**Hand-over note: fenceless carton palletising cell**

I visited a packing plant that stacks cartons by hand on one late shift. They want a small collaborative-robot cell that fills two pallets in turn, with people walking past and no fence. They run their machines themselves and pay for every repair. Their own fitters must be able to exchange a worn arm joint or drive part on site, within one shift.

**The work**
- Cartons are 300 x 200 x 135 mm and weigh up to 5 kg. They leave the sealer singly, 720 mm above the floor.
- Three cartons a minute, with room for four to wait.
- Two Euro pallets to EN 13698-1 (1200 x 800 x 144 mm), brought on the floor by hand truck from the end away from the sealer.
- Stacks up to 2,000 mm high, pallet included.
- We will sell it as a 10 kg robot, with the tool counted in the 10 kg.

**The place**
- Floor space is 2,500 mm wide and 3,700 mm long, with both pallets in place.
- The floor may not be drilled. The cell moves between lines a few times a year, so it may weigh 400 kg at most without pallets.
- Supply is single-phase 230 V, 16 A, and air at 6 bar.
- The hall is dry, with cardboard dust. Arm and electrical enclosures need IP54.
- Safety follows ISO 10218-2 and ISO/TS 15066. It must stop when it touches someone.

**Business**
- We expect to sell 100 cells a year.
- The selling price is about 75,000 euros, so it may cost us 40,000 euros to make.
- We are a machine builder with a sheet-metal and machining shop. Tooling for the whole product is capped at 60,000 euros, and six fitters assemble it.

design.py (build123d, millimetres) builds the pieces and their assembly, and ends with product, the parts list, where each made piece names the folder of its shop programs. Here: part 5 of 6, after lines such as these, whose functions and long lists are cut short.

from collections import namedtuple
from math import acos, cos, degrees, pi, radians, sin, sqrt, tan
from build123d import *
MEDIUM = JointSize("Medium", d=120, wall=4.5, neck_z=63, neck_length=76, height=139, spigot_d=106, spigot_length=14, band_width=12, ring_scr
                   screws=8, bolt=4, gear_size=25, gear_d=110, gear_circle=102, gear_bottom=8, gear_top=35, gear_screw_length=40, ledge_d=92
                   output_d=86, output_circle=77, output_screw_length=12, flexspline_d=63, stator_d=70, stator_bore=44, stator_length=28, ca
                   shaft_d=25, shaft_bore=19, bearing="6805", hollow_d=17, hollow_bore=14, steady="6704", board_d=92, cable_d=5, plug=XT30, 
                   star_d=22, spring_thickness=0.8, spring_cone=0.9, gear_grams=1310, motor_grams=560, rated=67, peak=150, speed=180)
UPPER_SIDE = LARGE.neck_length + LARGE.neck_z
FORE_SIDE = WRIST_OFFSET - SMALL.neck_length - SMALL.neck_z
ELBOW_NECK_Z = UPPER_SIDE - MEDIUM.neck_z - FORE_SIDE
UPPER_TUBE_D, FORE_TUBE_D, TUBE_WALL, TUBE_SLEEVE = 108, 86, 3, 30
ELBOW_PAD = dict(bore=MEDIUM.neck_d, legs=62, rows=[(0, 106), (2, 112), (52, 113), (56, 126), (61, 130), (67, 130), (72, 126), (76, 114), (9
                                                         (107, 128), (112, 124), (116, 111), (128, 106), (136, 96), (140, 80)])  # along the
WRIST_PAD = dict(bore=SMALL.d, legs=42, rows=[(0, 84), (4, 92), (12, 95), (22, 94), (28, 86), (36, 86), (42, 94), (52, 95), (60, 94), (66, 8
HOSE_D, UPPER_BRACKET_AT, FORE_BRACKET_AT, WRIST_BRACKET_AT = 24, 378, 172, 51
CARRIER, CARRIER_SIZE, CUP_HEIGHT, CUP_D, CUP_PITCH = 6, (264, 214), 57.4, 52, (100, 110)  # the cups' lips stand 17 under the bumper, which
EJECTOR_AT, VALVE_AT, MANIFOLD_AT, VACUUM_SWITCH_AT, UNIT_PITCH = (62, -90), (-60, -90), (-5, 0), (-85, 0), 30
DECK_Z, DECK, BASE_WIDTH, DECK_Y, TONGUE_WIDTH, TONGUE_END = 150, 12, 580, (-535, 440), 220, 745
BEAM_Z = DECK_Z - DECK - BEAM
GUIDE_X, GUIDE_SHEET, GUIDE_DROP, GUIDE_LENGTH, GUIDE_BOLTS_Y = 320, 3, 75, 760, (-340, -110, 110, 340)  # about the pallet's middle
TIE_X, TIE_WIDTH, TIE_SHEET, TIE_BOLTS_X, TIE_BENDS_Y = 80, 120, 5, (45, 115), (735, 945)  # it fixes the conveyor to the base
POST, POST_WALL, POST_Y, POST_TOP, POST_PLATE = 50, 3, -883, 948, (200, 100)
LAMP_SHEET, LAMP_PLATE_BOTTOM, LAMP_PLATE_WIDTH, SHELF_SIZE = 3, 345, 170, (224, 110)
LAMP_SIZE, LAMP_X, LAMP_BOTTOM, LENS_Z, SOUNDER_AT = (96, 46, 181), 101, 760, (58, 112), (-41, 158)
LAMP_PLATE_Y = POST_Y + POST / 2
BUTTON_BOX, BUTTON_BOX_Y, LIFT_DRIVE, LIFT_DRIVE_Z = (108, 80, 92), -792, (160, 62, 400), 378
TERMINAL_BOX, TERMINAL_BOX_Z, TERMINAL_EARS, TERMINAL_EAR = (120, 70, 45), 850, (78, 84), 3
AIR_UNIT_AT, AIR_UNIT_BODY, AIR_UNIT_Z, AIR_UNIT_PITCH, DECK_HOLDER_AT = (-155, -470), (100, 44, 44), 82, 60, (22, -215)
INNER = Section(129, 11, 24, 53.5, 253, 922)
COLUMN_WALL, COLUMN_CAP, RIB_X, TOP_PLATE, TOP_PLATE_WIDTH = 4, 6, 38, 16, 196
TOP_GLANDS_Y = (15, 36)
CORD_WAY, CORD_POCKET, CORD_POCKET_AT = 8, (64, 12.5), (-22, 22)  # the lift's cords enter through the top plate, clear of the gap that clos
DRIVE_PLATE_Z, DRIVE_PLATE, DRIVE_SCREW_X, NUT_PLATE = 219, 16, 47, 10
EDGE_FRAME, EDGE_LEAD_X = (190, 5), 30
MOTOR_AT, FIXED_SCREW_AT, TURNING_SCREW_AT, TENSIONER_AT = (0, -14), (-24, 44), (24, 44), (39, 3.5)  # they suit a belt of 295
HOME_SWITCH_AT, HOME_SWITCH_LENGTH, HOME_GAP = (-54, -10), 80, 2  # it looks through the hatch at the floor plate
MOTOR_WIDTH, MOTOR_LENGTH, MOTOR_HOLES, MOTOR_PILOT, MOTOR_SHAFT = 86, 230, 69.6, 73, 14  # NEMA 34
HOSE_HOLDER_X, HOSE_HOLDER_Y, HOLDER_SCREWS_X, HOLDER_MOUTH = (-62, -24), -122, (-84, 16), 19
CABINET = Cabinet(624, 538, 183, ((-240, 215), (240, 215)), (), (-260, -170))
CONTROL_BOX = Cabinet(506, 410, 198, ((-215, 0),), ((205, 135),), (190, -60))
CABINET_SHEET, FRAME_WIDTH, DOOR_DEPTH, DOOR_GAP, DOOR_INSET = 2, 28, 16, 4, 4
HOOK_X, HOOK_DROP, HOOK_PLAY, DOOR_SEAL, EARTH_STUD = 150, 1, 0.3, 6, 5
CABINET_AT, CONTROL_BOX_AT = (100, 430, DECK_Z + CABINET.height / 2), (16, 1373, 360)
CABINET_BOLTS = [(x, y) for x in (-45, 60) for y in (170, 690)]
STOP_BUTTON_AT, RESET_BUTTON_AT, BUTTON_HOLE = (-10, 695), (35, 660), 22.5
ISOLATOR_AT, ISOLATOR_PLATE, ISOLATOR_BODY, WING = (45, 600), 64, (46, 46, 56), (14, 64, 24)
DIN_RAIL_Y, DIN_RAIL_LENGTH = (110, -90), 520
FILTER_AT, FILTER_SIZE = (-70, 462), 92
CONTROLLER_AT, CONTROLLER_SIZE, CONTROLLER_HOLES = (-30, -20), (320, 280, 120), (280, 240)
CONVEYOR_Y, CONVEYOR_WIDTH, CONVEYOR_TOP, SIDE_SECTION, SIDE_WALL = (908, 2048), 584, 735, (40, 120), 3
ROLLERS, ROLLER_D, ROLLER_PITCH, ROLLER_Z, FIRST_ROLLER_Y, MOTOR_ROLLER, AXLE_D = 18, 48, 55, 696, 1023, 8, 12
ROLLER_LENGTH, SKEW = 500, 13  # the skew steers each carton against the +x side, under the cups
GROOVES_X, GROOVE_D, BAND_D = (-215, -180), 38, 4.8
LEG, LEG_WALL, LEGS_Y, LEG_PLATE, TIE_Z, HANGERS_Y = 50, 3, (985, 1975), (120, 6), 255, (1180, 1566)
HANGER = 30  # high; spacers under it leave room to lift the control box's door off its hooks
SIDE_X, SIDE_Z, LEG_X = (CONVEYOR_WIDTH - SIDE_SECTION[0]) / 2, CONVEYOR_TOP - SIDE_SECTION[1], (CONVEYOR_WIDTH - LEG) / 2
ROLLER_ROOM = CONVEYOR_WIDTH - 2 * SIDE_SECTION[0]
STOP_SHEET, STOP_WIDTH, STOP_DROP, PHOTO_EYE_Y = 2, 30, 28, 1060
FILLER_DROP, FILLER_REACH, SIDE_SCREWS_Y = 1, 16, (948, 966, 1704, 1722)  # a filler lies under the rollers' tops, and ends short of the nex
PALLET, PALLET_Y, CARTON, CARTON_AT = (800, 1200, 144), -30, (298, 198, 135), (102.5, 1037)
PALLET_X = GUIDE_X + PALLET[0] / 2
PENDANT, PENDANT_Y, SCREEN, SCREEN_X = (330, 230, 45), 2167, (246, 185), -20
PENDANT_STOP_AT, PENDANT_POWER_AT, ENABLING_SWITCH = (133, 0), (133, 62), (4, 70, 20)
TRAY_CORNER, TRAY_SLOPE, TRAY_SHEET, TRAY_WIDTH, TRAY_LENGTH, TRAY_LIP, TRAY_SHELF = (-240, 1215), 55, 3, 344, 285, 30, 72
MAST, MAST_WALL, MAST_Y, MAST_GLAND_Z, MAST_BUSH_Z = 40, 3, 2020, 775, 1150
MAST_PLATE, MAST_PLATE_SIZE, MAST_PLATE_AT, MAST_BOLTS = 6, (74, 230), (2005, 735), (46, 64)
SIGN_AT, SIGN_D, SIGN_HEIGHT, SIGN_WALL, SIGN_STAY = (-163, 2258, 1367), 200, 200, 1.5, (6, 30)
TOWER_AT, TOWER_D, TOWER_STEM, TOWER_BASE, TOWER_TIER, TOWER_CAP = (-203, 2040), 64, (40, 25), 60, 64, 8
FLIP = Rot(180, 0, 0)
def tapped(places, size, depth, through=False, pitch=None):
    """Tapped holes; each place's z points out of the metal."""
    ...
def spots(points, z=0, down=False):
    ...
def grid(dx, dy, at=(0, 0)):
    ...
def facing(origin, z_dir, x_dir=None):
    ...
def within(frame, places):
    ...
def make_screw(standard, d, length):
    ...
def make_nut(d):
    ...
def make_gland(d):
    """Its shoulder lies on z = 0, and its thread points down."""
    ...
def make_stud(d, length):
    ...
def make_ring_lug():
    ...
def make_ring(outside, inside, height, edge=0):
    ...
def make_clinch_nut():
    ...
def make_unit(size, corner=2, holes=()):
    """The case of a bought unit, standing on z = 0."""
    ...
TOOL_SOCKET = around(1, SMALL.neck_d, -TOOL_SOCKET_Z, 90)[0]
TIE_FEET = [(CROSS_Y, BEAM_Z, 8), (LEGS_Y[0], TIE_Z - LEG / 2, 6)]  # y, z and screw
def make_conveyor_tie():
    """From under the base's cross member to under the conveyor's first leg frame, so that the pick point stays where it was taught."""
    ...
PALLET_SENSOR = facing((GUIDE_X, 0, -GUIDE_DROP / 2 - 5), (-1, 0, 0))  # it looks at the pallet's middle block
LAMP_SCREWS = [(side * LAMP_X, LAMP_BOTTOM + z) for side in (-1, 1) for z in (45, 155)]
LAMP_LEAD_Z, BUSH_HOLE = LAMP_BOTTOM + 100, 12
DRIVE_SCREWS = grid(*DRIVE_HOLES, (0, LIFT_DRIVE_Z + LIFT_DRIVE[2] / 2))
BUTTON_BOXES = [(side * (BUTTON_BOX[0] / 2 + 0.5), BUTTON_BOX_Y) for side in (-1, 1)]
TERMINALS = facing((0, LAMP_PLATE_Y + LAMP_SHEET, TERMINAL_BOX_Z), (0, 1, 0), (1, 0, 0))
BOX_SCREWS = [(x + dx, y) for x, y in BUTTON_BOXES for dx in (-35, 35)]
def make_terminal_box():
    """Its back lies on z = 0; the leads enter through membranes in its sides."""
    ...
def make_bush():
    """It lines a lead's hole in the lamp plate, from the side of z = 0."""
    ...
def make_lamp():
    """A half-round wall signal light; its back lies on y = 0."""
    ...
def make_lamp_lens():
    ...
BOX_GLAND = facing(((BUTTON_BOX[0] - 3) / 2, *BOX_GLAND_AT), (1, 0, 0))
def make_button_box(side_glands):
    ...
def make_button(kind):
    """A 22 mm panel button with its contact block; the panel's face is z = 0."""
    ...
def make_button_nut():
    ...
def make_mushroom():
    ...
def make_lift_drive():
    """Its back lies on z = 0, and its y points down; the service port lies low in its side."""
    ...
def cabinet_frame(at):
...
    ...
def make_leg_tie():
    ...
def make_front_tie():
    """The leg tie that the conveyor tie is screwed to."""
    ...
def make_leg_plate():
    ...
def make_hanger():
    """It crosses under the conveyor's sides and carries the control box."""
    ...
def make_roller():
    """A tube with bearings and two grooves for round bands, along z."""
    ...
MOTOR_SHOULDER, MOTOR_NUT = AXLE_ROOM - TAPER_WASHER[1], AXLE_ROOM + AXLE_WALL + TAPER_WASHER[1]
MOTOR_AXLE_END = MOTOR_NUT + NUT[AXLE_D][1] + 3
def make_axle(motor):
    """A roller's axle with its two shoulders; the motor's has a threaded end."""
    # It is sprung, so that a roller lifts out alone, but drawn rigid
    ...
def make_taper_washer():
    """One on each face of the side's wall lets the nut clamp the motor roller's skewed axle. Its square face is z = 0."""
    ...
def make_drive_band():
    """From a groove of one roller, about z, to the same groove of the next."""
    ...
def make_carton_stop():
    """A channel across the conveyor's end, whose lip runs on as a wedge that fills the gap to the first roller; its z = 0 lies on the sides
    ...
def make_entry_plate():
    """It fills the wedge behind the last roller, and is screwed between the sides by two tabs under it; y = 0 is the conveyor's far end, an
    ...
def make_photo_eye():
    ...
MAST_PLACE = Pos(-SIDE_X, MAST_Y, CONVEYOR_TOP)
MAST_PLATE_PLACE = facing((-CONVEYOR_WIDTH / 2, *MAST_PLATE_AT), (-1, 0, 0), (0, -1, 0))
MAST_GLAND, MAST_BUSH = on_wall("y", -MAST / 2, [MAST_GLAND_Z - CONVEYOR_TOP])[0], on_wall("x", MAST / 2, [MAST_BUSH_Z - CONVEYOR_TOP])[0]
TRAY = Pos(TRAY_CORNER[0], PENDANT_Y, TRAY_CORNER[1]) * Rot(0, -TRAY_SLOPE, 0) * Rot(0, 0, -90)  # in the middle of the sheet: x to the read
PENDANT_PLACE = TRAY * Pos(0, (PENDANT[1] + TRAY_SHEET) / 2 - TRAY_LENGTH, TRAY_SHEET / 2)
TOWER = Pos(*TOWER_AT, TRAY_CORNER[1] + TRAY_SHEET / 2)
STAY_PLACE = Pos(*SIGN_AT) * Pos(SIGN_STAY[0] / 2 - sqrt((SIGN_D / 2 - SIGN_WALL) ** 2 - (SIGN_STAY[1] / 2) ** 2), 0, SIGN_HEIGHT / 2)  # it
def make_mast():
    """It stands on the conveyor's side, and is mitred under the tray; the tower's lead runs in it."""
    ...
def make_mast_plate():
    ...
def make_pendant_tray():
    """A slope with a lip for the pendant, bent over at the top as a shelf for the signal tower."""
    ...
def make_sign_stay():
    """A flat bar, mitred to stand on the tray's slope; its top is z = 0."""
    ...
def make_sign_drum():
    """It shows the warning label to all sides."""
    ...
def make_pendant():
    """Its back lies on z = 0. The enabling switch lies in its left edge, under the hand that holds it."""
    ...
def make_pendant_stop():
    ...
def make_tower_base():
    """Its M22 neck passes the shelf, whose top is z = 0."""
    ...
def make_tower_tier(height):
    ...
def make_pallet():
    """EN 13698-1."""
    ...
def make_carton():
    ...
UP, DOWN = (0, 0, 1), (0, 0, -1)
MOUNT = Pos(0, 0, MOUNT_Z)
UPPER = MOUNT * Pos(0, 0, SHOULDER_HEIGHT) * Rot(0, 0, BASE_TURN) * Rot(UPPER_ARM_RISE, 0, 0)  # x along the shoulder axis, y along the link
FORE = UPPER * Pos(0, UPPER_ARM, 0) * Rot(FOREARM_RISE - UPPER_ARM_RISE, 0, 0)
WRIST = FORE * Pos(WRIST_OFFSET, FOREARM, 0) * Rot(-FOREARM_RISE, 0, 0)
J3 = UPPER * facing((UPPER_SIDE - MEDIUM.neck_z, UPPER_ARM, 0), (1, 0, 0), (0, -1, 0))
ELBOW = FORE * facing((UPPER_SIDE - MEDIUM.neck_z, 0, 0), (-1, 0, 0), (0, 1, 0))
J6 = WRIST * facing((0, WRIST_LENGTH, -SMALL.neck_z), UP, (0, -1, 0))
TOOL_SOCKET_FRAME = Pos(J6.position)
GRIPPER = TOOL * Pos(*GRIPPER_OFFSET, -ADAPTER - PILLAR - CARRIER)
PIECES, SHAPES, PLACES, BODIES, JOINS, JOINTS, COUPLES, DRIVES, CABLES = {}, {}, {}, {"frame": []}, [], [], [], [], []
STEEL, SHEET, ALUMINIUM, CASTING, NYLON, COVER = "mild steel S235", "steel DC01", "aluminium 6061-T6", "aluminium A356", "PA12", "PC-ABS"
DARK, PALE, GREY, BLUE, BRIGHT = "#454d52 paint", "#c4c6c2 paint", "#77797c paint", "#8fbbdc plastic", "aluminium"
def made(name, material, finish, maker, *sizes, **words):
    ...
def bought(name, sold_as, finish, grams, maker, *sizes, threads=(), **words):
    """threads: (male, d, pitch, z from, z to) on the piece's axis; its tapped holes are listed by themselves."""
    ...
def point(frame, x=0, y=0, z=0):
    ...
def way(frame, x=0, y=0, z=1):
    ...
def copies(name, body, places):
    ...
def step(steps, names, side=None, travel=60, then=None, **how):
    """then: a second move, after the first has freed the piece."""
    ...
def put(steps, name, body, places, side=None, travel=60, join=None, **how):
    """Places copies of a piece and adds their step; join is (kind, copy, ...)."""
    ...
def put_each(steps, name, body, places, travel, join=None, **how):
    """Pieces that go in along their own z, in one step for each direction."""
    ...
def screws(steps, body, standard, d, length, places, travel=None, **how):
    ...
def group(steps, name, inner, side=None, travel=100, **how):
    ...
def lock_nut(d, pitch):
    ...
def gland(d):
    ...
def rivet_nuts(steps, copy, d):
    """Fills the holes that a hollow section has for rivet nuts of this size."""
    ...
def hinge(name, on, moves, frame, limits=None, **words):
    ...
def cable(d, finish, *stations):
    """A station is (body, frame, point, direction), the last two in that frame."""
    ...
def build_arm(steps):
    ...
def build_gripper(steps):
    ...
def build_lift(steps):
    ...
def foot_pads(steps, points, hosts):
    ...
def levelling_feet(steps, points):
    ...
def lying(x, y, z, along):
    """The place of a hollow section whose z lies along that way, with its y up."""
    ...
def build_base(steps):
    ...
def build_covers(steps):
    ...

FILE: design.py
def stop_button(name, sold_as, place, **words):
    return (copies(bought(f"{name} stop button", sold_as, "#e0b820 plastic", 45, make_button, "stop", **words), "frame", place)
            + copies(bought(f"{name} stop mushroom", sold_as, "#c0281e plastic", 15, make_mushroom), "frame", place))


def build_post(steps):
    behind = LAMP_PLATE_Y + LAMP_SHEET
    bushes = [facing((side * LAMP_X, behind, LAMP_LEAD_Z), (0, 1, 0)) for side in (-1, 1)] + spots(BUTTON_BOXES, POST_TOP, True)
    put_each(steps, bought("Bush", f"grommet for a {BUSH_HOLE} hole", "black rubber", 1, make_bush, material="rubber EPDM"), "frame", bushes, 6, ("press", "Lamp plate-1"))
    for side in (-1, 1):
        place, sold_as = Pos(side * LAMP_X, LAMP_PLATE_Y, LAMP_BOTTOM), "wall signal light, three tiers, 24 V 3 W"
        step(steps, copies(bought("Lamp", sold_as, "#d5d9d4 plastic", 260, make_lamp), "frame", place) + copies(bought("Lamp lens", sold_as, "#19e060 plastic", 40, make_lamp_lens), "frame", place), (0, -1, 0), 60)
    screws(steps, "frame", "ISO7380", 4, 10, [facing((x, behind, z), (0, 1, 0)) for x, z in LAMP_SCREWS])
    selector, stop, lids = "selector switch 24 V in a box, IP65", "emergency stop switch 24 V in a box, two contacts, IP65", spots(BUTTON_BOXES, POST_TOP + LAMP_SHEET + BUTTON_BOX[2])
    buttons = copies(bought("Selector", selector, "black plastic", 45, make_button, "selector"), "frame", lids[0]), stop_button("Post", stop, lids[1])
    for name, sold_as, button, place, glands in zip(("Selector box", "Stop box"), (selector, stop), buttons, spots(BUTTON_BOXES, POST_TOP + LAMP_SHEET), ([], [BOX_GLAND])):
        step(steps, copies(bought(name, sold_as, "#c4c8c2 plastic", 170, make_button_box, glands), "frame", place) + button, UP, 20)
        put_each(steps, bought("Pale gland", "GLAND M12", "#c4c8c2 plastic", None, make_gland, 12), "frame", within(place, glands), 12)
    screws(steps, "frame", "ISO7380", 4, 10, spots(BOX_SCREWS, POST_TOP, True))
    drive = bought("Lift drive", "servo drive 48 V 10 A, 20 A peak, with 24 V logic supply, brake output, safe stop, safely limited speed and safe torque off", "#b9bcb6 plastic", 2600, make_lift_drive)
    put(steps, drive, "frame", facing((0, behind, LIFT_DRIVE_Z + LIFT_DRIVE[2] / 2), (0, 1, 0), (1, 0, 0)), (0, 1, 0), 20)
    screws(steps, "frame", "ISO7380", 5, 10, [facing((x, LAMP_PLATE_Y, z), (0, -1, 0)) for x, z in DRIVE_SCREWS])
    put(steps, bought("Terminal box", "junction box IP65 with membrane entries and 20 terminals, 24 V 6 A", "#454d52 plastic", 190, make_terminal_box), "frame", TERMINALS, (0, 1, 0), 20)
    screws(steps, "frame", "ISO7380", 4, 6, within(TERMINALS, spots(grid(*TERMINAL_EARS), TERMINAL_EAR)))


def earth_point(steps, place, host):
    """A stud on a bare patch, with its lug and lock nut; place lies on the sheet's outside, its z inward."""
    put_each(steps, bought("Earth stud", f"STUD M{EARTH_STUD}x10", None, None, make_stud, EARTH_STUD, 10), "frame", [place], 12, ("press", host))
    put_each(steps, bought("Ring lug", "ring lug M5 for two wires of 1.5", "tin", 1, make_ring_lug, material="copper"), "frame", [place * Pos(0, 0, CABINET_SHEET)], 12)
    put_each(steps, bought("Earth nut", f"ISO7040 M{EARTH_STUD}", None, None, make_nut, EARTH_STUD), "frame", [place * Pos(0, 0, CABINET_SHEET + 0.8)], 12)


def build_enclosure(name, c, frame, finish, maker, glands):
    """A cabinet's welded shell with its nuts, seal, glands and earth. Gives its steps and its body."""
    steps, inner, front = [], [], frame * Pos(0, 0, c.depth)
    shell = put(steps, made(name, SHEET, finish, maker), "frame", frame)
    ring = put(inner, made(f"{name} frame", SHEET, finish, make_door_frame, c), "frame", front, join=("weld", shell))
    put_each(inner, bought("Clinch nut", "CLINCH M6", None, None, make_clinch_nut), "frame", within(front, spots(c.locks, down=True)), 10, ("press", ring))
    group(steps, f"{name.lower()} frame", inner, way(frame), 20)
    put(steps, made(f"{name} seal", "foam", "black rubber", make_door_seal, c), "frame", front * Pos(0, 0, CABINET_SHEET), way(frame), 20, ("glue", ring))
    for size in sorted({d for d, _, _ in glands.values()}):
        places = [facing(at, outward) for d, at, outward in glands.values() if d == size]
        put_each(steps, gland(size), "frame", places, 10)
        put_each(steps, lock_nut(size, 1.5), "frame", [place * Pos(0, 0, -CABINET_SHEET) * FLIP for place in places], 10)
    earth_point(steps, frame * Pos(*c.earth), shell)
    return steps, shell


def hang_door(steps, name, c, frame, finish):
    inner, face = [], frame * Pos(0, 0, c.depth + CABINET_SHEET + DOOR_GAP + DOOR_DEPTH)
    place = face * Rot(0, 180, 0)
    door = put(inner, made(f"{name} door", SHEET, finish, make_door, c), "frame", place)
    edges = [(x, FRAME_WIDTH - c.height / 2) for x in (-HOOK_X, HOOK_X)] + list(c.top_hooks)
    hooks = within(place, spots([(-x, y - 2 * CABINET_SHEET + HOOK_DROP) for x, y in edges]))
    put(inner, made("Door hook", SHEET, DARK, make_door_hook), "frame", hooks, way(place), 20, ("weld", door))
    earth_point(inner, place * Pos(-c.earth[0], c.earth[1]), door)
    group(steps, f"{name.lower()} door", inner, UP, 15, then=(-40, 0, 0))
    piece, sold_as, wing = ("Wing lock", "captive screw lock M6 with a lockable wing", True) if c == CONTROL_BOX else ("Door lock", "captive screw lock M6", False)
    lock = bought(piece, sold_as, "black plastic", 25 + 20 * wing, make_door_lock, wing, threads=[(True, 6, 1, -DOOR_DEPTH - DOOR_GAP, -DOOR_DEPTH - DOOR_GAP - 9)])
    put_each(steps, lock, "frame", within(face, spots(c.locks)), 35)

RAIL_UNITS = [("Mains breaker", "circuit breaker 230 V 16 A, two poles", (36, 90, 70), 250, -190, 0), ("Supply 24 V", "power supply 230 V to 24 V 10 A", (62, 124, 117), 900, -110, 0),
              ("Supply 48 V", "power supply 230 V to 48 V 10 A, 15 A for 5 s", (86, 124, 127), 1500, -10, 0), ("Safety relay", "configurable safety relay 24 V: eight two-channel inputs, monitored reset, contactor feedback, four safe outputs with delay", (45, 100, 114), 250, 90, 0),
              ("Contactor", "pair of safety contactors 24 V coil 20 A with mirror contacts", (90, 78, 86), 700, 175, 0), ("Input and output module", "input and output module 24 V, 16 + 16, with Ethernet and a serial port", (130, 100, 70), 350, 140, 1),
              ("Roller drive", "motor roller drive card 24 V 4 A", (70, 100, 40), 150, 10, 1), ("Fuse block", "four branch fuses 24 V: 4 A, 2 A, 2 A, 2 A", (24, 90, 70), 90, 60, 1),
              ("Terminal strip", "terminal strip with earth terminals", (170, 56, 46), 400, -135, 1)]


def build_cabinet(steps):
    frame = cabinet_frame(CABINET_AT)
    inner, _ = build_enclosure("Cabinet", CABINET, frame, DARK, make_cabinet, CABINET_GLANDS)
    rails = put(inner, bought("DIN rail", f"mounting rail 35x7.5x{DIN_RAIL_LENGTH} with two M5 nuts", "zinc steel", 180, make_din_rail), "frame", within(frame, spots([(0, y) for y in DIN_RAIL_Y], CABINET_SHEET)), way(frame), 220)
    screws(inner, "frame", "ISO7380", 5, 8, within(frame, spots(DIN_SCREWS, down=True)))
    group(steps, "cabinet", inner, UP, 40)
    screws(steps, "frame", "ISO4762", 8, 12, spots(CABINET_BOLTS, DECK_Z + CABINET_SHEET), travel=150, then=(-400, 0, 0))
    for name, sold_as, size, grams, x, row in RAIL_UNITS:
        put(steps, bought(name, sold_as + ", rail clip", "#a8acae plastic", grams, make_rail_unit, *size), "frame", frame * Pos(x, DIN_RAIL_Y[row], CABINET_SHEET), way(frame), 220, ("snap", rails[row]))
    barrel = [(True, 22, 1, 0, -14)]
    step(steps, stop_button("Cabinet", "emergency stop switch 22 mm, two contacts 24 V", Pos(*STOP_BUTTON_AT, CABINET_TOP), threads=barrel), UP, 50)
    put(steps, bought("Reset button", "lit push button 22 mm, 24 V", "white plastic", 40, make_button, "push", threads=barrel), "frame", Pos(*RESET_BUTTON_AT, CABINET_TOP), UP, 50)
    nut = bought("Button nut", "ring nut M22x1", "black plastic", 2, make_button_nut, threads=[(False, 22, 1, 0, 6)])
    put_each(steps, nut, "frame", spots([STOP_BUTTON_AT, RESET_BUTTON_AT], CABINET_TOP - CABINET_SHEET, True), 100, then=(-300, 0, 0))
    sold_as = "main switch 230 V 25 A, two poles and earth terminal, with padlockable handle, for a 22 mm hole"
    switch = bought("Isolator", sold_as, "#a8acae plastic", 130, make_isolator, threads=[(True, 22, 1, 0, 8)])
    put(steps, switch, "frame", ISOLATOR, (0, -1, 0), 100, then=(-300, 0, 0))
    handle = bought("Isolator handle", sold_as, "#9a9ea0 plastic", 60, make_isolator_handle, threads=[(False, 22, 1, 0, 10)])
    put(steps, handle, "frame", ISOLATOR, (0, 1, 0), 12)
    hang_door(steps, "Cabinet", CABINET, frame, DARK)


def build_pendant(steps):
    inner = []
    mast = put(inner, made("Mast", STEEL, DARK, make_mast), "frame", MAST_PLACE)
    put(inner, made("Mast plate", STEEL, DARK, make_mast_plate), "frame", MAST_PLATE_PLACE, (-1, 0, 0), 20, ("weld", mast))
    tray = put(inner, made("Pendant tray", STEEL, DARK, make_pendant_tray), "frame", Pos(), way(TRAY), 20, ("weld", mast))
    stay = put(inner, made("Sign stay", STEEL, DARK, make_sign_stay), "frame", STAY_PLACE, UP, 20, ("weld", tray))
    put(inner, made("Sign drum", STEEL, DARK, make_sign_drum), "frame", Pos(*SIGN_AT), UP, SIGN_HEIGHT, ("weld", stay))
    put_each(inner, gland(25), "frame", [MAST_PLACE * MAST_GLAND], 10)
    put_each(inner, "Bush", "frame", [MAST_PLACE * MAST_BUSH], 6, ("press", mast))
    group(steps, "mast", inner, (-1, 0, 0), 60)
    screws(steps, "frame", "ISO4762", 6, 20, mast_bolts(MAST_PLATE))
    sold_as, z = f"signal tower {TOWER_D}, four tiers, 24 V 4 W", TOWER_STEM[1] + TOWER_BASE
    tower = copies(bought("Tower base", sold_as, "#8d9294 plastic", 130, make_tower_base, threads=[(True, 22, 1, 0, -14)]), "frame", TOWER)
    for name, colour, height in (("Blue tier", "#1c5f86", TOWER_TIER), ("Green tier", "#19e060", TOWER_TIER), ("Amber tier", "#c8701e", TOWER_TIER), ("Red tier", "#9c2420", TOWER_TIER), ("Tower cap", "black", TOWER_CAP)):
        tower += copies(bought(name, sold_as, f"{colour} plastic", height, make_tower_tier, height), "frame", TOWER * Pos(0, 0, z))
        z += height
    step(steps, tower, UP, 20)
    put_each(steps, "Button nut", "frame", [TOWER * Pos(0, 0, -TRAY_SHEET) * FLIP], 15)
    sold_as, face = "teach pendant 24 V with 12 inch touch screen, emergency stop switch and three-position enabling switch", PENDANT_PLACE * Pos(0, 0, PENDANT[2])
    pendant = (copies(bought("Teach pendant", sold_as, "#8f979c plastic", 1200, make_pendant), "frame", PENDANT_PLACE)
               + copies(bought("Pendant screen", sold_as, "#30c8f0 plastic", 280, make_unit, (*SCREEN, 2)), "frame", face * Pos(SCREEN_X, 0, -3))
               + copies(bought("Pendant stop mushroom", sold_as, "#c0281e plastic", 20, make_pendant_stop), "frame", face * Pos(*PENDANT_STOP_AT)))
    step(steps, pendant, way(TRAY), 60)
    JOINS.append([pendant[0], tray, "rests"])


def build_conveyor(order):
    steps, middle, motor_at = [], SIDE_Z + SIDE_SECTION[1] / 2, roller_place(ROLLERS_Y[MOTOR_ROLLER])
    sides = [put(steps, made("Left side", STEEL, DARK, make_side_beam, -1), "frame", side_place(-1))]
    rollers = []
    for k, y in enumerate(ROLLERS_Y):
        place, name, motor = roller_place(y), "conveyor" if k == MOTOR_ROLLER else f"roller {k + 1}", k == MOTOR_ROLLER
        sold_as = f"motor roller {ROLLER_D}x{ROLLER_LENGTH} 24 V 2.2 A with gearbox and two grooves" if motor else f"conveyor roller {ROLLER_D}x{ROLLER_LENGTH} with bearings and two grooves"
        axle = bought("Motor roller axle", sold_as, "steel", 480, make_axle, True, threads=[(True, AXLE_D, 1.75, MOTOR_AXLE_END, MOTOR_SHOULDER)]) if motor else bought("Roller axle", sold_as, "steel", 440, make_axle, False)
        pair = copies(axle, "frame", place) + copies(bought("Motor roller" if motor else "Roller", sold_as, "zinc steel", 1500 if motor else 900, make_roller), name, place)
        step(steps, pair, way(place), 30)
        hinge(name, "frame", name, place)
        rollers.append((name, pair[1]))
        if motor:
            DRIVES.append({"joint": name, "by": pair, "rated": 1.4, "peak": 5, "speed": round(400 / (pi * ROLLER_D) * 360), "brake": False})
    band = bought("Drive band", f"round polyurethane belt {BAND_D}x220, stretched by a ninth", "#d8dcd0 rubber", 6, make_drive_band, material="TPU")
    for k in range(ROLLERS - 1):
        belt = put(steps, band, "frame", roller_place(ROLLERS_Y[k]) * Pos(0, 0, GROOVES_X[k % 2]), in_place="wound")
        follower, driver = (rollers[k], rollers[k + 1]) if k < MOTOR_ROLLER else (rollers[k + 1], rollers[k])
        COUPLES.append({"follows": follower[0], "drive": driver[0], "between": [follower[1], driver[1]], "belt": belt})
    washer = made("Taper washer", STEEL, "zinc steel", make_taper_washer)
    put(steps, washer, "frame", motor_at * Pos(0, 0, MOTOR_SHOULDER), way(motor_at), 40)
    sides.append(put(steps, made("Right side", STEEL, DARK, make_side_beam, 1), "frame", side_place(1), way(motor_at), 30))
    for beam in sides:
        rivet_nuts(steps, beam, 6)
    rivet_nuts(steps, sides[1], 4)
    put(steps, washer, "frame", motor_at * Pos(0, 0, MOTOR_NUT) * Rot(0, 180, 0), way(motor_at), 50)
    put(steps, bought(f"Nut M{AXLE_D}", f"ISO4032 M{AXLE_D}", None, None, make_nut, AXLE_D), "frame", motor_at * Pos(0, 0, MOTOR_NUT), way(motor_at), 50)
    for y in LEGS_Y:
        inner, top, feet = [], SIDE_Z - LEG_PLATE[1], [(side * LEG_X, y) for side in (-1, 1)]
        tie = made("Leg tie", STEEL, DARK, make_leg_tie)
        lower = put(inner, made("Front tie", STEEL, DARK, make_front_tie) if y == LEGS_Y[0] else tie, "frame", lying(LEG / 2 - LEG_X, y, TIE_Z, (1, 0, 0)))
        legs = [put(inner, made("Conveyor leg", STEEL, DARK, make_conveyor_leg), "frame", Pos(x, y, BEAM_Z), (x / LEG_X, 0, 0), 20, ("weld", lower)) for x, _ in feet]
        put(inner, tie, "frame", lying(LEG / 2 - LEG_X, y, top - LEG / 2 - 10, (1, 0, 0)), (0, 1, 0), 60, ("weld", *legs))
        for leg, (x, _) in zip(legs, feet):
            put(inner, made("Leg plate", STEEL, DARK, make_leg_plate), "frame", Pos(x, y, top) * Rot(0, 0, 0 if x > 0 else 180), UP, 20, ("weld", leg))
        foot_pads(inner, feet, legs)
        rivet_nuts(inner, lower, 6)
        levelling_feet(inner, feet)
        group(steps, f"leg frame {y}", inner, DOWN, 20)
    screws(steps, "frame", "ISO4762", 6, 20, spots([(side * SIDE_X, y) for side in (-1, 1) for y in LEG_BOLTS_Y], SIDE_Z - LEG_PLATE[1], True))
    for hanger in put(steps, made("Hanger", STEEL, DARK, make_hanger), "frame", [lying(-CONVEYOR_WIDTH / 2, y, SIDE_Z - HANGER / 2, (1, 0, 0)) for y in HANGERS_Y], DOWN, 20):
        rivet_nuts(steps, hanger, 6)
    screws(steps, "frame", "ISO4762", 6, 16, spots([(side * SIDE_X, y) for side in (-1, 1) for y in HANGERS_Y], SIDE_Z - LEG_WALL, True))
    put(steps, made("Carton stop", "stainless steel 304", "stainless steel", make_carton_stop), "frame", Pos(0, CONVEYOR_Y[0], CONVEYOR_TOP), UP, 40)
    screws(steps, "frame", "ISO7380", 6, 16, spots([(side * SIDE_X, STOP_BOLT_Y) for side in (-1, 1)], CONVEYOR_TOP + STOP_SHEET))
    put(steps, made("Entry plate", "stainless steel 304", "stainless steel", make_entry_plate), "frame", Pos(0, CONVEYOR_Y[1], CONVEYOR_TOP), (0, 1, 0), 140)
    screws(steps, "frame", "ISO7380", 6, 16, [place for side in (-1, 1) for place in entry_screws(side, ROLLER_ROOM / 2 - STOP_SHEET)])
    bright = bought("Stainless screw M6x12", "ISO7380 M6x12", "stainless steel", None, make_screw, "ISO7380", 6, 12)  # in the fixing points for a second side guide
    put(steps, bright, "frame", spots([(-SIDE_X, y) for y in SIDE_SCREWS_Y], CONVEYOR_TOP), UP, 14)
    put(steps, bought("Photo eye", "diffuse photo eye 24 V", "black plastic", 20, make_photo_eye), "frame", Pos(SIDE_X, PHOTO_EYE_Y, CONVEYOR_TOP), UP, 20)
    screws(steps, "frame", "ISO4762", 4, 25, spots([(SIDE_X, PHOTO_EYE_Y + dy) for dy in (-10, 10)], CONVEYOR_TOP + 14))
    for beam, side in zip(sides, (-1, 1)):
        ends = [lying(side * SIDE_X, y, middle, (0, end, 0)) for y, end in zip(CONVEYOR_Y, (-1, 1))]
        put_each(steps, bought("Side plug", "tube plug 120x40", "#33383c plastic", 20, make_tube_plug, *SIDE_SECTION, SIDE_WALL), "frame", ends, 15, ("press", beam))

    frame = cabinet_frame(CONTROL_BOX_AT)
    inner, shell = build_enclosure("Control box", CONTROL_BOX, frame, PALE, make_control_box, BOX_GLANDS)
    put_each(inner, bought("Filter fan", "filter fan 24 V 2 W", "black plastic", 120, make_filter, 28), "frame", FILTERS[:1], 35, ("snap", shell))
    put_each(inner, bought("Outlet filter", "outlet filter with mat", "black plastic", 50, make_filter, 12), "frame", FILTERS[1:], 20, ("snap", shell))
    gap = SIDE_Z - HANGER - BOX_TOP
    put(inner, bought("Box spacer", f"spacer sleeve 20x6.4x{gap:g}", "zinc steel", None, make_ring, 20, 6.4, gap, material=STEEL), "frame", spots(BOX_BOLTS, BOX_TOP), UP, 20)
    group(steps, "control box", inner, DOWN, 20)
    screws(steps, "frame", "ISO4762", 6, 35, spots(BOX_BOLTS, BOX_TOP - CABINET_SHEET, True), travel=140, then=(-400, 0, 0))
    controller = bought("Arm controller", "arm controller 230 V 350 W: computer, safety board with stop and safeguard inputs and a stop output, 48 V and 12 V supplies, energy dump", "#9a9ea0 paint", 9000, make_unit, CONTROLLER_SIZE, 4, [tapped(spots(grid(*CONTROLLER_HOLES), down=True), 5, 10)])
    put(steps, controller, "frame", frame * Pos(*CONTROLLER_AT, CABINET_SHEET), way(frame), 220)
    screws(steps, "frame", "ISO7380", 5, 10, within(frame, spots(CONTROLLER_SCREWS, down=True)))
    hang_door(steps, "Control box", CONTROL_BOX, frame, PALE)
    group(order, "conveyor", steps, (0, 1, 0), 400)
    put(order, made("Conveyor tie", STEEL, DARK, make_conveyor_tie), "frame", Pos(), DOWN, 20)
    for y, z, d in TIE_FEET:
        screws(order, "frame", "ISO4762", d, 16, spots([(x, y) for x in TIE_BOLTS_X], z - TIE_SHEET, True))


def build_load(steps):
    pallet = bought("Pallet", "Euro pallet 1200x800", "pine", 25000, make_pallet, prop=True)
    pallets = [put(steps, pallet, "frame", Pos(side * PALLET_X, PALLET_Y, 0), (0, -1, 0), 1300) for side in (-1, 1)]
    carton, inside = bought("Carton", "carton 300x200x135", "#b08c5c paint", 3000, make_carton, prop=True), PALLET[0] / 2 - PALLET_X
    layer = [Pos(inside - 100, PALLET_Y - 450 + 300 * k, PALLET[2]) * Rot(0, 0, 90) for k in range(4)] + spots([(inside - x, PALLET_Y - 500 + 200 * k) for x in (350, 650) for k in range(6)], PALLET[2])
    first = put(steps, carton, "frame", layer, UP, 20, ("rests", pallets[0]))
    put(steps, carton, "frame", Pos(inside - 700, PALLET_Y - 450, PALLET[2] + CARTON[2]) * Rot(0, 0, 90), UP, 20, ("rests", *first[10:12]))
    picked = Pos(*CARTON_AT, ROLLER_Z + ROLLER_D / 2)
    put(steps, carton, "carton", picked, (0, 1, 0), 300)
    JOINTS.append({"name": "carton", "type": "slide", "on": "tool", "moves": "carton", "at": point(picked, z=CARTON[2]), "axis": [0, 1, 0], "range": [0, 300], "loose": True})  # the cups' vacuum holds it
    return pallets

def lay_cables(upper_eye, fore_eye, wrist_eye):
    hose, lead, cell, top = "#2456c8 rubber", "black rubber", Pos(), GRIPPER * Pos(0, 0, CARRIER)
    back, ahead, left, right = (0, -1, 0), (0, 1, 0), (-1, 0, 0), (1, 0, 0)

    def fixed(d, finish, *stations):
        cable(d, finish, *[("frame", cell, at, to) for at, to in stations])

    def passing(glands, name, out):
        """The straight run through a gland, outward or inward."""
        _, at, outward = glands[name]
        ends = [tuple(Vector(at) + Vector(outward) * reach) for reach in (-10, 36)]
        return [(end, outward) for end in ends] if out else [(end, tuple(-Vector(outward))) for end in ends[::-1]]

    hose_z, mouth_y = DECK_Z - HOSE_HOLDER_Y - TOP_PLATE_WIDTH / 2, DECK_HOLDER_AT[1] + TOP_PLATE + 4
    short_x, long_x = (DECK_HOLDER_AT[0] + x for x in HOSE_HOLDER_X)

    def rising(start, x, shift):
        """A hose from the deck: a rolling loop under the hood pays out the lift's stroke, and it rises to the holder on the column's top."""
        turn_y, bend = -565, 78
        loop = [((start, mouth_y, hose_z), back), ((start, turn_y, hose_z), back), ((start, turn_y - bend, hose_z + bend), UP), ((start, turn_y, hose_z + 2 * bend), ahead),
                ((start + 20, -330, hose_z + 120 + 0.9 * shift), (0.2, 1, 0)), ((50 + shift, -170, 290 + shift), (0.5, 1, 0))]
        return [*[("frame", cell, *station) for station in loop], ("frame", cell, (150 + shift, -110, 330), (1, -0.1, 0.4)), ("frame", cell, (205 + shift, -215, 400), (-0.2, -0.8, 0.7)),
                ("frame", cell, (30 + 2 * shift, -222, 622), (-0.5, 0.35, 0.8)), ("lift top", MOUNT, (x, HOSE_HOLDER_Y, -100), UP), ("lift top", MOUNT, (x, HOSE_HOLDER_Y, 0), UP)]

    cable(HOSE_D, hose, *rising(short_x, HOSE_HOLDER_X[1], 32))
    cable(HOSE_D, hose, *rising(long_x, HOSE_HOLDER_X[0], 0), ("lift top", MOUNT, (-45, -128, 140), (0.4, 0, 1)), ("upper arm", UPPER, (100, -10, 215), (0.8, 0.5, 0.4)),
          ("upper arm", UPPER, (168, 140, 200), (0.1, 1, -0.15)), ("upper arm", upper_eye, (0, -15, 0), ahead), ("upper arm", upper_eye, (0, 15, 0), ahead), ("upper arm", UPPER, (150, 640, 160), (-0.4, 1, -0.1)),
          ("forearm", FORE, (20, -70, 205), (-0.9, 0.3, 0.25)), ("forearm", FORE, (-100, 25, 195), (0, 0.85, -0.5)), ("forearm", FORE, (-45, 115, 145), (0.85, 0.45, -0.3)), ("forearm", fore_eye, (0, 15, 0), back), ("forearm", fore_eye, (0, -15, 0), back),
          ("forearm", FORE, (315, 305, 60), (0.6, 0.8, -0.35)), ("forearm", FORE, (325, 470, 25), (-0.5, 1, 0)), ("wrist 1 link", wrist_eye, (0, -25, 0), ahead), ("wrist 1 link", wrist_eye, (0, 12, 0), ahead))
    cable(8, hose, ("wrist 1 link", wrist_eye, (5, 12, 0), ahead), ("wrist 1 link", WRIST, (-70, 30, 100), ahead), ("wrist 2 link", J6, (0, -135, 70), DOWN),
          ("tool", top, (-40, -20, 60), (-1, -0.4, -0.3)), ("tool", top, (VALVE_AT[0] - 70, VALVE_AT[1] + 20, 30), (0, -1, -0.3)), ("tool", top, (VALVE_AT[0] - 35, VALVE_AT[1], 18), right))
    wrist_end, elbow_end = WRIST_PAD["legs"], ELBOW_PAD["legs"]  # the cushions' leads leave their open ends
    cable(5, lead, ("wrist 1 link", wrist_eye, (-6, 12, 0), ahead), ("wrist 1 link", WRIST, (-45, -5, 100), (-0.4, 1, 0)), ("wrist 2 link", J6, (wrist_end + 25, -60, 90), (-0.7, 0, -1)), ("wrist 2 link", J6, (wrist_end, -60, 75), left))
    cable(6, lead, ("upper arm", J3, (elbow_end, 72, MEDIUM.neck_z), right), ("upper arm", UPPER, (UPPER_SIDE, UPPER_BRACKET_AT + 30, -UPPER_TUBE_D / 2 - 6), back),
          ("upper arm", UPPER, (UPPER_SIDE - 5, UPPER_BRACKET_AT, -100), DOWN), ("upper arm", UPPER, (115, 405, -222), (-0.6, 0.8, -0.3)), ("forearm", FORE, (FORE_SIDE, FORE_BRACKET_AT - 10, -FORE_TUBE_D / 2 - 40), UP),
          ("forearm", FORE, (FORE_SIDE, FORE_BRACKET_AT - 40, -FORE_TUBE_D / 2 - 8), back), ("forearm", ELBOW, (elbow_end, 72, ELBOW_NECK_Z), left))
    cable(6, lead, ("upper arm", upper_eye, (22, 0, 0), (0.2, 1, 0.1)), ("upper arm", UPPER, (228, 450, 150), (0, 1, -0.5)), ("upper arm", J3, (elbow_end, -80, 95), left))
    cable(4, lead, ("tool", TOOL_SOCKET_FRAME * TOOL_SOCKET, (0, 0, 9), UP), ("tool", top, (40, 70, 62), left), ("tool", top, (*VACUUM_SWITCH_AT, 26), DOWN))
    cable(3, lead, ("tool", top, (VACUUM_SWITCH_AT[0] + 12, -10, 18), back), ("tool", top, (VALVE_AT[0], VALVE_AT[1] + 11, 24), back))

    motor_top, cord_z = DRIVE_PLATE_Z + DRIVE_PLATE + MOTOR_LENGTH, INNER.top + TOP_PLATE / 2
    for d, side, y in zip((6.5, 6), (-1, 1), TOP_GLANDS_Y):  # the lift's power cord and its screened signal cord, each a spiral in the column
        n, centre, r = side * 4, side * 28, 20
        fixed(d, lead, ((n - 10, -823, LIFT_DRIVE_Z), DOWN), ((n - 66, -740, 215), ahead), ((n - 66, -500, 205), ahead), ((n - 66, -300, 205), ahead), ((n - 93, -180 - n, 195), ahead),
              ((-69, -152 - n, 182), right), ((short_x - 3, mouth_y, hose_z + n), back))
        coil = [("lift top", cell, (centre + r * sin(k * pi / 2), MOTOR_AT[1] + r * cos(k * pi / 2), INNER.top - 45 - 9 * k), (cos(k * pi / 2), -sin(k * pi / 2), -0.29)) for k in range(1, 40)]
        cable(d, lead, ("lift top", MOUNT, (HOSE_HOLDER_X[1] + 5, HOSE_HOLDER_Y + n, 2), UP), ("lift top", MOUNT, (-30 + n, -158 - n, 30 + n), (-0.5, -1, -0.1)), ("lift top", MOUNT, (-120 - n, -170 - n, -8), (-1, 0.7, -0.1)),
              ("lift top", cell, (-148 - n, y - 24, cord_z), ahead), ("lift top", cell, (-122, y, cord_z), right), ("lift top", cell, (CORD_POCKET_AT[0] - 26, y, cord_z), right),
              ("lift top", cell, (CORD_POCKET_AT[0] - 4 + 2 * n, y - 3, cord_z - 22), (0.3 + 0.3 * side, -0.4, -1)), *coil, ("lift middle", cell, (centre - 8 * side, MOTOR_AT[1], motor_top), DOWN))
    cable(3, lead, ("lift middle", cell, (*HOME_SWITCH_AT, DECK_Z + HOME_GAP + HOME_SWITCH_LENGTH), UP), ("lift middle", cell, (-50, -10, motor_top - 10), UP), ("lift middle", cell, (-50, 5, motor_top + 12), (0.5, 1, 0)),
          ("lift middle", cell, (-32, 15, motor_top), DOWN))
    strip_x, strip_low, strip_high = 70, CABINET_AT[2] + DIN_RAIL_Y[1] - 28, CABINET_AT[2] + DIN_RAIL_Y[1] + 28

    def terminal(y):
        return (strip_x, y, strip_low), UP

    def entering(name):
        return passing(CABINET_GLANDS, name, False)

    fixed(10, lead, ((40, -823, LIFT_DRIVE_Z), DOWN), ((30, -823, 220), DOWN), ((-17, -730, 84), ahead), ((-17, 280, 84), ahead), *entering("lift"), ((35, 430, 235), (0.4, 1, 0)), terminal(495))
    fixed(8, lead, ((short_x + 5, mouth_y, hose_z), ahead), ((-30, -175, hose_z), (0.2, 1, 0)), ((-22, -145, 140), DOWN), ((17, -90, 88), ahead), ((17, 285, 88), ahead), *entering("arm"), ((10, 316, 320), UP),
          ((-10, 400, 400), ahead), ((-10, 620, 400), ahead), ((30, 680, 450), (0.5, 1, 0.8)), passing(CABINET_GLANDS, "conduit", True)[0])
    fixed(6, lead, ((60, -823, LIFT_DRIVE_Z), DOWN), ((44, -823, 220), DOWN), ((-36, -730, 84), ahead), ((-36, 290, 70), ahead), *entering("lift data"), ((10, 300, 230), (1, -0.5, 0.5)), ((45, 290, strip_low - 22), UP))
    fixed(5, lead, ((long_x - 6, mouth_y, hose_z), ahead), ((-6, -172, hose_z), ahead), ((-2, -145, 140), DOWN), ((0, -100, 96), ahead), ((0, 290, 70), ahead), *entering("pads"), ((50, 440, 220), (0.4, 1, 0)), terminal(505))
    cable(4, lead, ("lift top", MOUNT, (EDGE_LEAD_X, -EDGE_FRAME[0] / 2, -TOP_PLATE - EDGE_FRAME[1] / 2), back), ("lift top", MOUNT, (EDGE_LEAD_X - 8, -128, 0), (-0.4, -0.2, 1)),
          ("lift top", MOUNT, (0, -126, 20), left), ("lift top", MOUNT, (HOSE_HOLDER_X[1] + 6, HOSE_HOLDER_Y, 2), DOWN))
    fixed(4, lead, ((short_x, mouth_y, hose_z - 7), ahead), ((-52, -185, hose_z - 7), (0.6, 1, 0)), ((-14, -160, 140), DOWN), ((-8, -100, 60), ahead), ((-8, 290, 52), ahead), ((-17, 480, 60), ahead),
          *entering("edge"), ((40, 535, 235), (1, 0.3, 0.6)), terminal(545))
    air_x, air_y, air_z = *AIR_UNIT_AT, DECK_Z + AIR_UNIT_Z
    fixed(8, lead, ((60, 2000, 4), back), ((90, 1300, 4), back), ((20, 700, 4), back), ((-15, -470, 4), back), ((-15, -565, 115), UP), ((-50, -565, 148), left), ((-84, -560, 200), UP),
          ((-80, air_y - 26, air_z), ahead), ((air_x + AIR_UNIT_BODY[0] / 2, air_y, air_z), left))
    fixed(8, hose, ((air_x - 28, air_y + AIR_UNIT_BODY[1] / 2, air_z), ahead), ((-80, -190, 240), (0.3, 1, -0.2)), ((-25, -145, 208), (1, 0, -0.3)), ((long_x + 4, mouth_y, hose_z), back))
    for c, at in ((CABINET, CABINET_AT), (CONTROL_BOX, CONTROL_BOX_AT)):  # earth, from the shell's stud to the door's
        y, z, door_x = at[1] - c.earth[0], at[2] + c.earth[1] + 17, at[0] - c.depth - CABINET_SHEET - DOOR_GAP - DOOR_DEPTH
        fixed(3, "#9cb82a rubber", ((at[0] - 4, y, z), UP), ((at[0] - 60, y, z + 25), left), ((at[0] - 110, y, z - 50), left), ((door_x + 40, y, z + 25), left), ((door_x + 4, y, z), DOWN))
    fixed(3, "#9cb82a rubber", ((CABINET_AT[0] - 4, CABINET_AT[1] - CABINET.earth[0], CABINET_AT[2] + CABINET.earth[1] + 17), UP), ((85, 675, 320), back), ((85, 650, 320), back))
    fixed(3, "#9cb82a rubber", ((CONTROL_BOX_AT[0] - 4, CONTROL_BOX_AT[1] - CONTROL_BOX.earth[0], CONTROL_BOX_AT[2] + CONTROL_BOX.earth[1] + 17), UP), ((0, 1215, 345), ahead), ((0, 1243, 345), ahead))
    box = Pos(*BUTTON_BOXES[1], POST_TOP + LAMP_SHEET) * BOX_GLAND
    x, y, z = box.position
    box_x, box_y, box_top, box_bottom = TERMINAL_BOX[0] / 2, LAMP_PLATE_Y + 28, TERMINAL_BOX_Z + TERMINAL_BOX[1] / 2, TERMINAL_BOX_Z - TERMINAL_BOX[1] / 2
    fixed(5, "#c4c8c2 rubber", ((x - 12, y, z), right), ((x + 24, y, z), right), ((x + 56, y, z - 36), DOWN), ((x + 10, box_y + 10, z - 100), (-1, -0.2, -0.5)), ((box_x, box_y + 6, box_top - 14), left))
    fixed(6, "grey rubber", ((0, box_y, box_bottom), DOWN), ((0, box_y, LIFT_DRIVE_Z + LIFT_DRIVE[2]), DOWN))  # the drive's 24 V, its safe stop and its safe torque off
    fixed(9, lead, ((box_x, box_y, box_bottom + 12), right), ((90, box_y, box_bottom - 18), DOWN), ((90, box_y, LIFT_DRIVE_Z + 20), DOWN), ((56, -820, 220), DOWN), ((40, -730, 84), ahead), ((40, 400, 90), ahead),
          ((18, 480, 72), (-0.1, 1, 0)), *entering("post"), ((50, 550, 240), (1, 1, 1.5)), terminal(562))
    for side, (x, y) in zip((-1, 1), BUTTON_BOXES):
        fixed(5, "grey rubber", ((side * 22, box_y + 6, box_top), UP), ((x, y, POST_TOP - 8), UP), ((x, y, POST_TOP + BUTTON_BOX[2] - 39), UP))
        fixed(4, "grey rubber", ((side * box_x, box_y, TERMINAL_BOX_Z), (side, 0, 0)), ((side * LAMP_X, LAMP_PLATE_Y + 10, LAMP_LEAD_Z), back), ((side * LAMP_X, LAMP_PLATE_Y, LAMP_LEAD_Z), back))
        fixed(4, lead, ((side * (GUIDE_X - 51), PALLET_Y, DECK_Z - DECK + PALLET_SENSOR.position.Z), (-side, 0, 0)), ((side * 145, 130, 68), (-side, 1, 0)), ((side * 50, 330, 66), ahead), ((side * 14, 455, 88), ahead),
              *entering("left pallet" if side < 0 else "right pallet"), terminal(520 + 5 * side))
    for k, (_, _, (_, height, _), _, across, row) in enumerate(RAIL_UNITS[:-1]):  # each unit's wires to the terminal strip
        y, z, end = CABINET_AT[1] - across, CABINET_AT[2] + DIN_RAIL_Y[row] + (height / 2 if row else -height / 2), 640 - 22 * k
        across_way = [((strip_x - 4 * k, (y + end) / 2, strip_high + 55), (0, end - y, 0))] if abs(end - y) > 80 else []
        fixed(5, "grey rubber", ((strip_x, y, z), UP if row else DOWN), *across_way, ((strip_x, end, strip_high), DOWN))
    (relay_y, relay_top), (contactor_y, contactor_top) = [(CABINET_AT[1] - across, CABINET_AT[2] + DIN_RAIL_Y[row] + size[1] / 2) for name, _, size, _, across, row in RAIL_UNITS if name in ("Safety relay", "Contactor")]
    for x, y in (STOP_BUTTON_AT, RESET_BUTTON_AT):  # each straight to the safety relay
        fixed(4, "grey rubber", ((x, y, CABINET_TOP - 42), DOWN), ((x, y - 30, 615), back), ((x / 2 + 20, relay_y + 36, 615), back), ((x / 2 + 20, relay_y, relay_top), DOWN))
    fixed(5, "grey rubber", ((strip_x, contactor_y, contactor_top), UP), ((strip_x, (contactor_y + relay_y) / 2, 615), ahead), ((strip_x, relay_y, relay_top), DOWN))  # the contactors' coils and mirror contacts
    controller_y = CONTROL_BOX_AT[1] - CONTROLLER_AT[0] - CONTROLLER_SIZE[0] / 2
    fixed(20, hose, *passing(CABINET_GLANDS, "conduit", True), ((140, 1080, 500), (0.2, 1, -0.1)), *passing(BOX_GLANDS, "conduit", False))
    fixed(8, lead, passing(BOX_GLANDS, "conduit", False)[1], ((-40, 1212, 460), (-0.5, 0.5, -0.7)), ((-50, controller_y, 440), ahead))
    conduit, box_conduit = Vector(CABINET_GLANDS["conduit"][1]), Vector(BOX_GLANDS["conduit"][1])
    for side, finish, unit in ((-1, "#e0b820 rubber", "Safety relay"), (1, "#3f8f4a rubber", "Input and output module")):  # the safety lead, and Ethernet
        _, _, (_, height, _), _, across, row = next(u for u in RAIL_UNITS if u[0] == unit)
        y, z, z_way = CABINET_AT[1] - across, CABINET_AT[2] + DIN_RAIL_Y[row] + (height / 2 if row else -height / 2), 432 - 4 * side
        fixed(5, finish, ((40, y, z), UP if row else DOWN), ((40, y + 50, z_way), ahead), ((40, 640, z_way), ahead), (tuple(conduit + Vector(5 * side, -10, -4)), ahead))
        fixed(5, finish, (tuple(box_conduit + Vector(-10, 5 * side, -4)), left), ((-22, 1212 + 5 * side, 440 + 10 * side), DOWN), ((-24, controller_y, 400 + 10 * side), ahead))
    fixed(3, lead, ((FILTER_AT[0], CONTROL_BOX_AT[1] - CONTROL_BOX.width / 2 + 28, FILTER_AT[1]), ahead), ((-85, controller_y, 420), ahead))
    fixed(10, lead, ((-50, controller_y, 230), back), *passing(BOX_GLANDS, "controller", True), ((100, 1120, 280), (0, -1, 0.6)), ((60, 1000, 325), back), *entering("controller"), ((50, 660, 245), back), terminal(600))
    controller_end, inlet, outlet = controller_y + CONTROLLER_SIZE[0], MAST_PLACE * MAST_GLAND, MAST_PLACE * MAST_BUSH
    fixed(5, lead, (point(TOWER, z=-14), DOWN), ((TOWER_AT[0] - 8, TOWER_AT[1] - 6, MAST_BUSH_Z + 16), (-0.5, -0.4, -1)), (point(outlet, z=6), left), (point(outlet, z=-4), left),
          ((-SIDE_X, MAST_Y, MAST_BUSH_Z - 30), DOWN), ((-SIDE_X + 6, MAST_Y + 6, MAST_GLAND_Z + 18), DOWN), (point(inlet, z=-10), back))
    fixed(20, hose, (point(inlet, z=-10), back), (point(inlet, z=36), back), ((-335, 1905, 715), (-0.5, 0, -1)), ((-385, 1915, 590), (0, -0.3, -1)), ((-300, 1830, 530), (1, -1, 0)), *passing(BOX_GLANDS, "tower", False))
    fixed(5, lead, passing(BOX_GLANDS, "tower", False)[1], ((-115, 1590, 490), (0.6, -0.2, -1)), ((-85, controller_end, 450), back))
    fixed(8, lead, (point(PENDANT_PLACE, PENDANT[0] / 2, -85, PENDANT[2] / 2), back), ((-425, 1965, 950), DOWN), ((-412, 1975, 590), (0.15, -0.1, -1)), ((-330, 1830, 200), (0.3, -0.6, -1)), ((-220, 1790, 100), (1, -0.6, 0)),
          ((-145, 1715, 205), (0, -1, 0.7)), *passing(BOX_GLANDS, "pendant", False), ((-90, controller_end, 235), (1, -1, 0.2)))
    switch_x, switch_y, switch_z = ISOLATOR_AT[0], CABINET_END - CABINET_SHEET - ISOLATOR_BODY[2] / 2, ISOLATOR_AT[1]
    fixed(5, "grey rubber", ((switch_x + 10, switch_y, switch_z + ISOLATOR_BODY[1] / 2), UP), ((strip_x - 6, 690, 650), back), ((strip_x, 620, CABINET_AT[2] + DIN_RAIL_Y[0] + 45), DOWN))
    fixed(3, "#9cb82a rubber", ((switch_x + 10, switch_y, switch_z - ISOLATOR_BODY[1] / 2), DOWN), ((40, 690, 320), DOWN), ((40, 630, 225), back), terminal(580))  # earth
    fixed(10, lead, ((switch_x - 10, switch_y, switch_z - ISOLATOR_BODY[1] / 2), DOWN), ((-10, 700, 440), (-0.4, -0.2, -1)), ((-28, 692, 335), DOWN), *passing(CABINET_GLANDS, "mains", True), ((-120, 900, 60), (-0.5, 0.6, -0.6)), ((-200, 1060, 5), (-0.6, 1, 0)), ((-334, 1384, 5), (0.3, 1, 0)),
          ((-206, 1470, 5), (0.6, 1, 0)), ((-135, 1740, 5), ahead), ((-280, 1810, 5), (-1, -0.3, 0)), ((-360, 1700, 5), back), ((-280, 1590, 5), right), ((-150, 1660, 16), (0.5, 1, 0)), ((-100, 1900, 5), ahead))
    axle = roller_place(ROLLERS_Y[MOTOR_ROLLER])
    for name, end, start in (("roller", 638, [*[(point(axle, z=z), way(axle)) for z in (MOTOR_AXLE_END, CONVEYOR_WIDTH / 2 + 15)], ((315, 1400, 590), (0, -1, -0.4))]),
                             ("eye", 622, [((SIDE_X + 14, PHOTO_EYE_Y, CONVEYOR_TOP + 7), right), ((315, PHOTO_EYE_Y, 650), DOWN)])):
        fixed(4, lead, *start, ((200, 1045, 440), (-1, -0.5, -0.6)), *entering(name), ((35, 660, 275), (0, -1, -0.3)), terminal(end))


SHOW = [{"move": {"shoulder": 10.4, "elbow": 3.5, "wrist 1": 13.9, "conveyor": 720}, "seconds": 1},
        {"move": {"base": 50, "shoulder": 8, "elbow": -24, "wrist 1": -16, "wrist 2": 12, "wrist 3": 25, "lift": 220, "conveyor": 1440}, "seconds": 1.8},
        {"move": {"base": 105.7, "shoulder": -31.3, "elbow": 11.3, "wrist 1": -20, "wrist 2": 0, "wrist 3": -15.7, "conveyor": 2160}, "seconds": 1.8},
        {"move": {"lift": 0}, "seconds": 1.8}]


def placed(name):
    return [place * SHAPES[name] for place in PLACES[name]]


if __name__ == "__main__":
    order = []
    build_base(order)
    stops = build_lift(order)
    build_cabinet(order)
    build_covers(order)
    build_post(order)
    eyes = build_arm(order)
    build_gripper(order)
    build_conveyor(order)
    build_pendant(order)
    pallets = build_load(order)
    lay_cables(*eyes)

    assembly = Compound(children=[
        *placed("Deck"),  # Deck
        *placed("Cross member"),  # Cross member
        *placed("Beam"),  # Beam
        *placed("Rail"),  # Rail
        *placed("Base leg"),  # Base leg
        *placed("Foot pad"),  # Foot pad
        *placed("Post plate"),  # Post plate
        *placed("Post"),  # Post
        *placed("Tow lug"),  # Tow lug
        *placed("Lamp plate"),  # Lamp plate
        *placed("Hood bridge"),  # Hood bridge
        *placed("Pallet stop"),  # Pallet stop
        *placed("Rivet nut M10"),  # Rivet nut M10
        *placed("Rivet nut M8"),  # Rivet nut M8
        *placed("Post plug"),  # Post plug
        *placed("Rail plug"),  # Rail plug
        *placed("Levelling foot"),  # Levelling foot
        *placed("Nut M16"),  # Nut M16
        *placed("Pallet guide"),  # Pallet guide
        *placed("Weld nut"),  # Weld nut
        *placed("Pallet sensor"),  # Pallet sensor
        *placed("Lock nut M18x1"),  # Lock nut M18x1
        *placed("Cap screw M6x12"),  # Cap screw M6x12
        *placed("Outrigger"),  # Outrigger
        *placed("Button screw M10x35"),  # Button screw M10x35
        *placed("Drive plate"),  # Drive plate
        *placed("Bearing 3805 inner ring"),  # Bearing 3805 inner ring
        *placed("Bearing 3805 outer ring"),  # Bearing 3805 outer ring
        *placed("Bearing 3001 inner ring"),  # Bearing 3001 inner ring
        *placed("Bearing 3001 outer ring"),  # Bearing 3001 outer ring
        *placed("Keeper washer"),  # Keeper washer
        *placed("Button screw M4x8"),  # Button screw M4x8
        *placed("Lift motor"),  # Lift motor
        *placed("Lift motor shaft"),  # Lift motor shaft
        *placed("Cap screw M6x25"),  # Cap screw M6x25
        *placed("Fixed screw"),  # Fixed screw
        *placed("Turning nut"),  # Turning nut
        *placed("Lower safety nut"),  # Lower safety nut
        *placed("Circlip 25"),  # Circlip 25
        *placed("Nut plate"),  # Nut plate
        *placed("Turning screw"),  # Turning screw
        *placed("Fixed nut"),  # Fixed nut
        *placed("Upper safety nut"),  # Upper safety nut
        *placed("Cap screw M5x16"),  # Cap screw M5x16
        *placed("Inner tube"),  # Inner tube
        *placed("Countersunk screw M6x25"),  # Countersunk screw M6x25
        *placed("Pad shim"),  # Pad shim
        *placed("Guide pad"),  # Guide pad
        *placed("Circlip 12"),  # Circlip 12
        *placed("Pulley 14"),  # Pulley 14
        *placed("Set screw M5x6"),  # Set screw M5x6
        *placed("Pulley 25"),  # Pulley 25
        *placed("Set screw M5x5"),  # Set screw M5x5
        *placed("Pulley 12"),  # Pulley 12
        *placed("Belt"),  # Belt
        *placed("Tensioner hub"),  # Tensioner hub
        *placed("Tension roller"),  # Tension roller
        *placed("Cap screw M6x40"),  # Cap screw M6x40
        *placed("Home switch"),  # Home switch
        *placed("Lock nut M12x1"),  # Lock nut M12x1
        *placed("Stop washer"),  # Stop washer
        *placed("Middle tube"),  # Middle tube
        *placed("Plate shim"),  # Plate shim
        *placed("Countersunk screw M5x16"),  # Countersunk screw M5x16
        *placed("Outer tube"),  # Outer tube
        *placed("Column foot"),  # Column foot
        *placed("Countersunk screw M6x30"),  # Countersunk screw M6x30
        *placed("Floor plate"),  # Floor plate
        *placed("Cap screw M8x25"),  # Cap screw M8x25
        *placed("Nut M12"),  # Nut M12
        *placed("Outer cap"),  # Outer cap
        *placed("Countersunk screw M6x20"),  # Countersunk screw M6x20
        *placed("Middle cap"),  # Middle cap
        *placed("Top plate"),  # Top plate
        *placed("Sensing edge"),  # Sensing edge
        *placed("Gland M12"),  # Gland M12
        *placed("Hose holder"),  # Hose holder
        *placed("Cabinet"),  # Cabinet
        *placed("Cabinet frame"),  # Cabinet frame
        *placed("Clinch nut"),  # Clinch nut
        *placed("Cabinet seal"),  # Cabinet seal
        *placed("Lock nut M12x1.5"),  # Lock nut M12x1.5
        *placed("Gland M16"),  # Gland M16
        *placed("Lock nut M16x1.5"),  # Lock nut M16x1.5
        *placed("Gland M25"),  # Gland M25
        *placed("Lock nut M25x1.5"),  # Lock nut M25x1.5
        *placed("Earth stud"),  # Earth stud
        *placed("Ring lug"),  # Ring lug
        *placed("Earth nut"),  # Earth nut
        *placed("DIN rail"),  # DIN rail
        *placed("Button screw M5x8"),  # Button screw M5x8
        *placed("Cap screw M8x12"),  # Cap screw M8x12
        *placed("Mains breaker"),  # Mains breaker
        *placed("Supply 24 V"),  # Supply 24 V
        *placed("Supply 48 V"),  # Supply 48 V
        *placed("Safety relay"),  # Safety relay
        *placed("Contactor"),  # Contactor
        *placed("Input and output module"),  # Input and output module
        *placed("Roller drive"),  # Roller drive
        *placed("Fuse block"),  # Fuse block
        *placed("Terminal strip"),  # Terminal strip
        *placed("Cabinet stop button"),  # Cabinet stop button
        *placed("Cabinet stop mushroom"),  # Cabinet stop mushroom
        *placed("Reset button"),  # Reset button
        *placed("Button nut"),  # Button nut
        *placed("Isolator"),  # Isolator
        *placed("Isolator handle"),  # Isolator handle
        *placed("Cabinet door"),  # Cabinet door
        *placed("Door hook"),  # Door hook
        *placed("Door lock"),  # Door lock
        *placed("Column brace"),  # Column brace
        *placed("Button screw M8x25"),  # Button screw M8x25
        *placed("Air service unit"),  # Air service unit
        *placed("Cap screw M6x16"),  # Cap screw M6x16
        *placed("Hood"),  # Hood
        *placed("Button screw M8x16"),  # Button screw M8x16
        *placed("Button screw M6x10"),  # Button screw M6x10
        *placed("Bush"),  # Bush
        *placed("Lamp"),  # Lamp
        *placed("Lamp lens"),  # Lamp lens
        *placed("Button screw M4x10"),  # Button screw M4x10
        *placed("Selector"),  # Selector
        *placed("Post stop button"),  # Post stop button
        *placed("Post stop mushroom"),  # Post stop mushroom
        *placed("Selector box"),  # Selector box
        *placed("Pale gland"),  # Pale gland
        *placed("Stop box"),  # Stop box
        *placed("Lift drive"),  # Lift drive
        *placed("Button screw M5x10"),  # Button screw M5x10
        *placed("Terminal box"),  # Terminal box
        *placed("Button screw M4x6"),  # Button screw M4x6
        *placed("Dowel 8x20"),  # Dowel 8x20
        *placed("Diamond pin 8x20"),  # Diamond pin 8x20
        *placed("Arm foot"),  # Arm foot
        *placed("Foot plug"),  # Foot plug
        *placed("Foot socket"),  # Foot socket
        *placed("Large motor case"),  # Large motor case
        *placed("Large shaft seal"),  # Large shaft seal
        *placed("Bearing 6807 inner ring"),  # Bearing 6807 inner ring
        *placed("Bearing 6807 outer ring"),  # Bearing 6807 outer ring
        *placed("Large stator"),  # Large stator
        *placed("Large rotor shaft"),  # Large rotor shaft
        *placed("Large rotor"),  # Large rotor
        *placed("Large wave washer"),  # Large wave washer
        *placed("Dowel 3x10"),  # Dowel 3x10
        *placed("Large rear flange"),  # Large rear flange
        *placed("Large lead sleeve"),  # Large lead sleeve
        *placed("Encoder head"),  # Encoder head
        *placed("Cap screw M3x8"),  # Cap screw M3x8
        *placed("Large encoder disc"),  # Large encoder disc
        *placed("Set screw M3x3"),  # Set screw M3x3
        *placed("Large star wheel"),  # Large star wheel
        *placed("Large disc spring"),  # Large disc spring
        *placed("Circlip 32"),  # Circlip 32
        *placed("Brake guide pin"),  # Brake guide pin
        *placed("Dowel 3x24"),  # Dowel 3x24
        *placed("Board spacer"),  # Board spacer
        *placed("Large spider"),  # Large spider
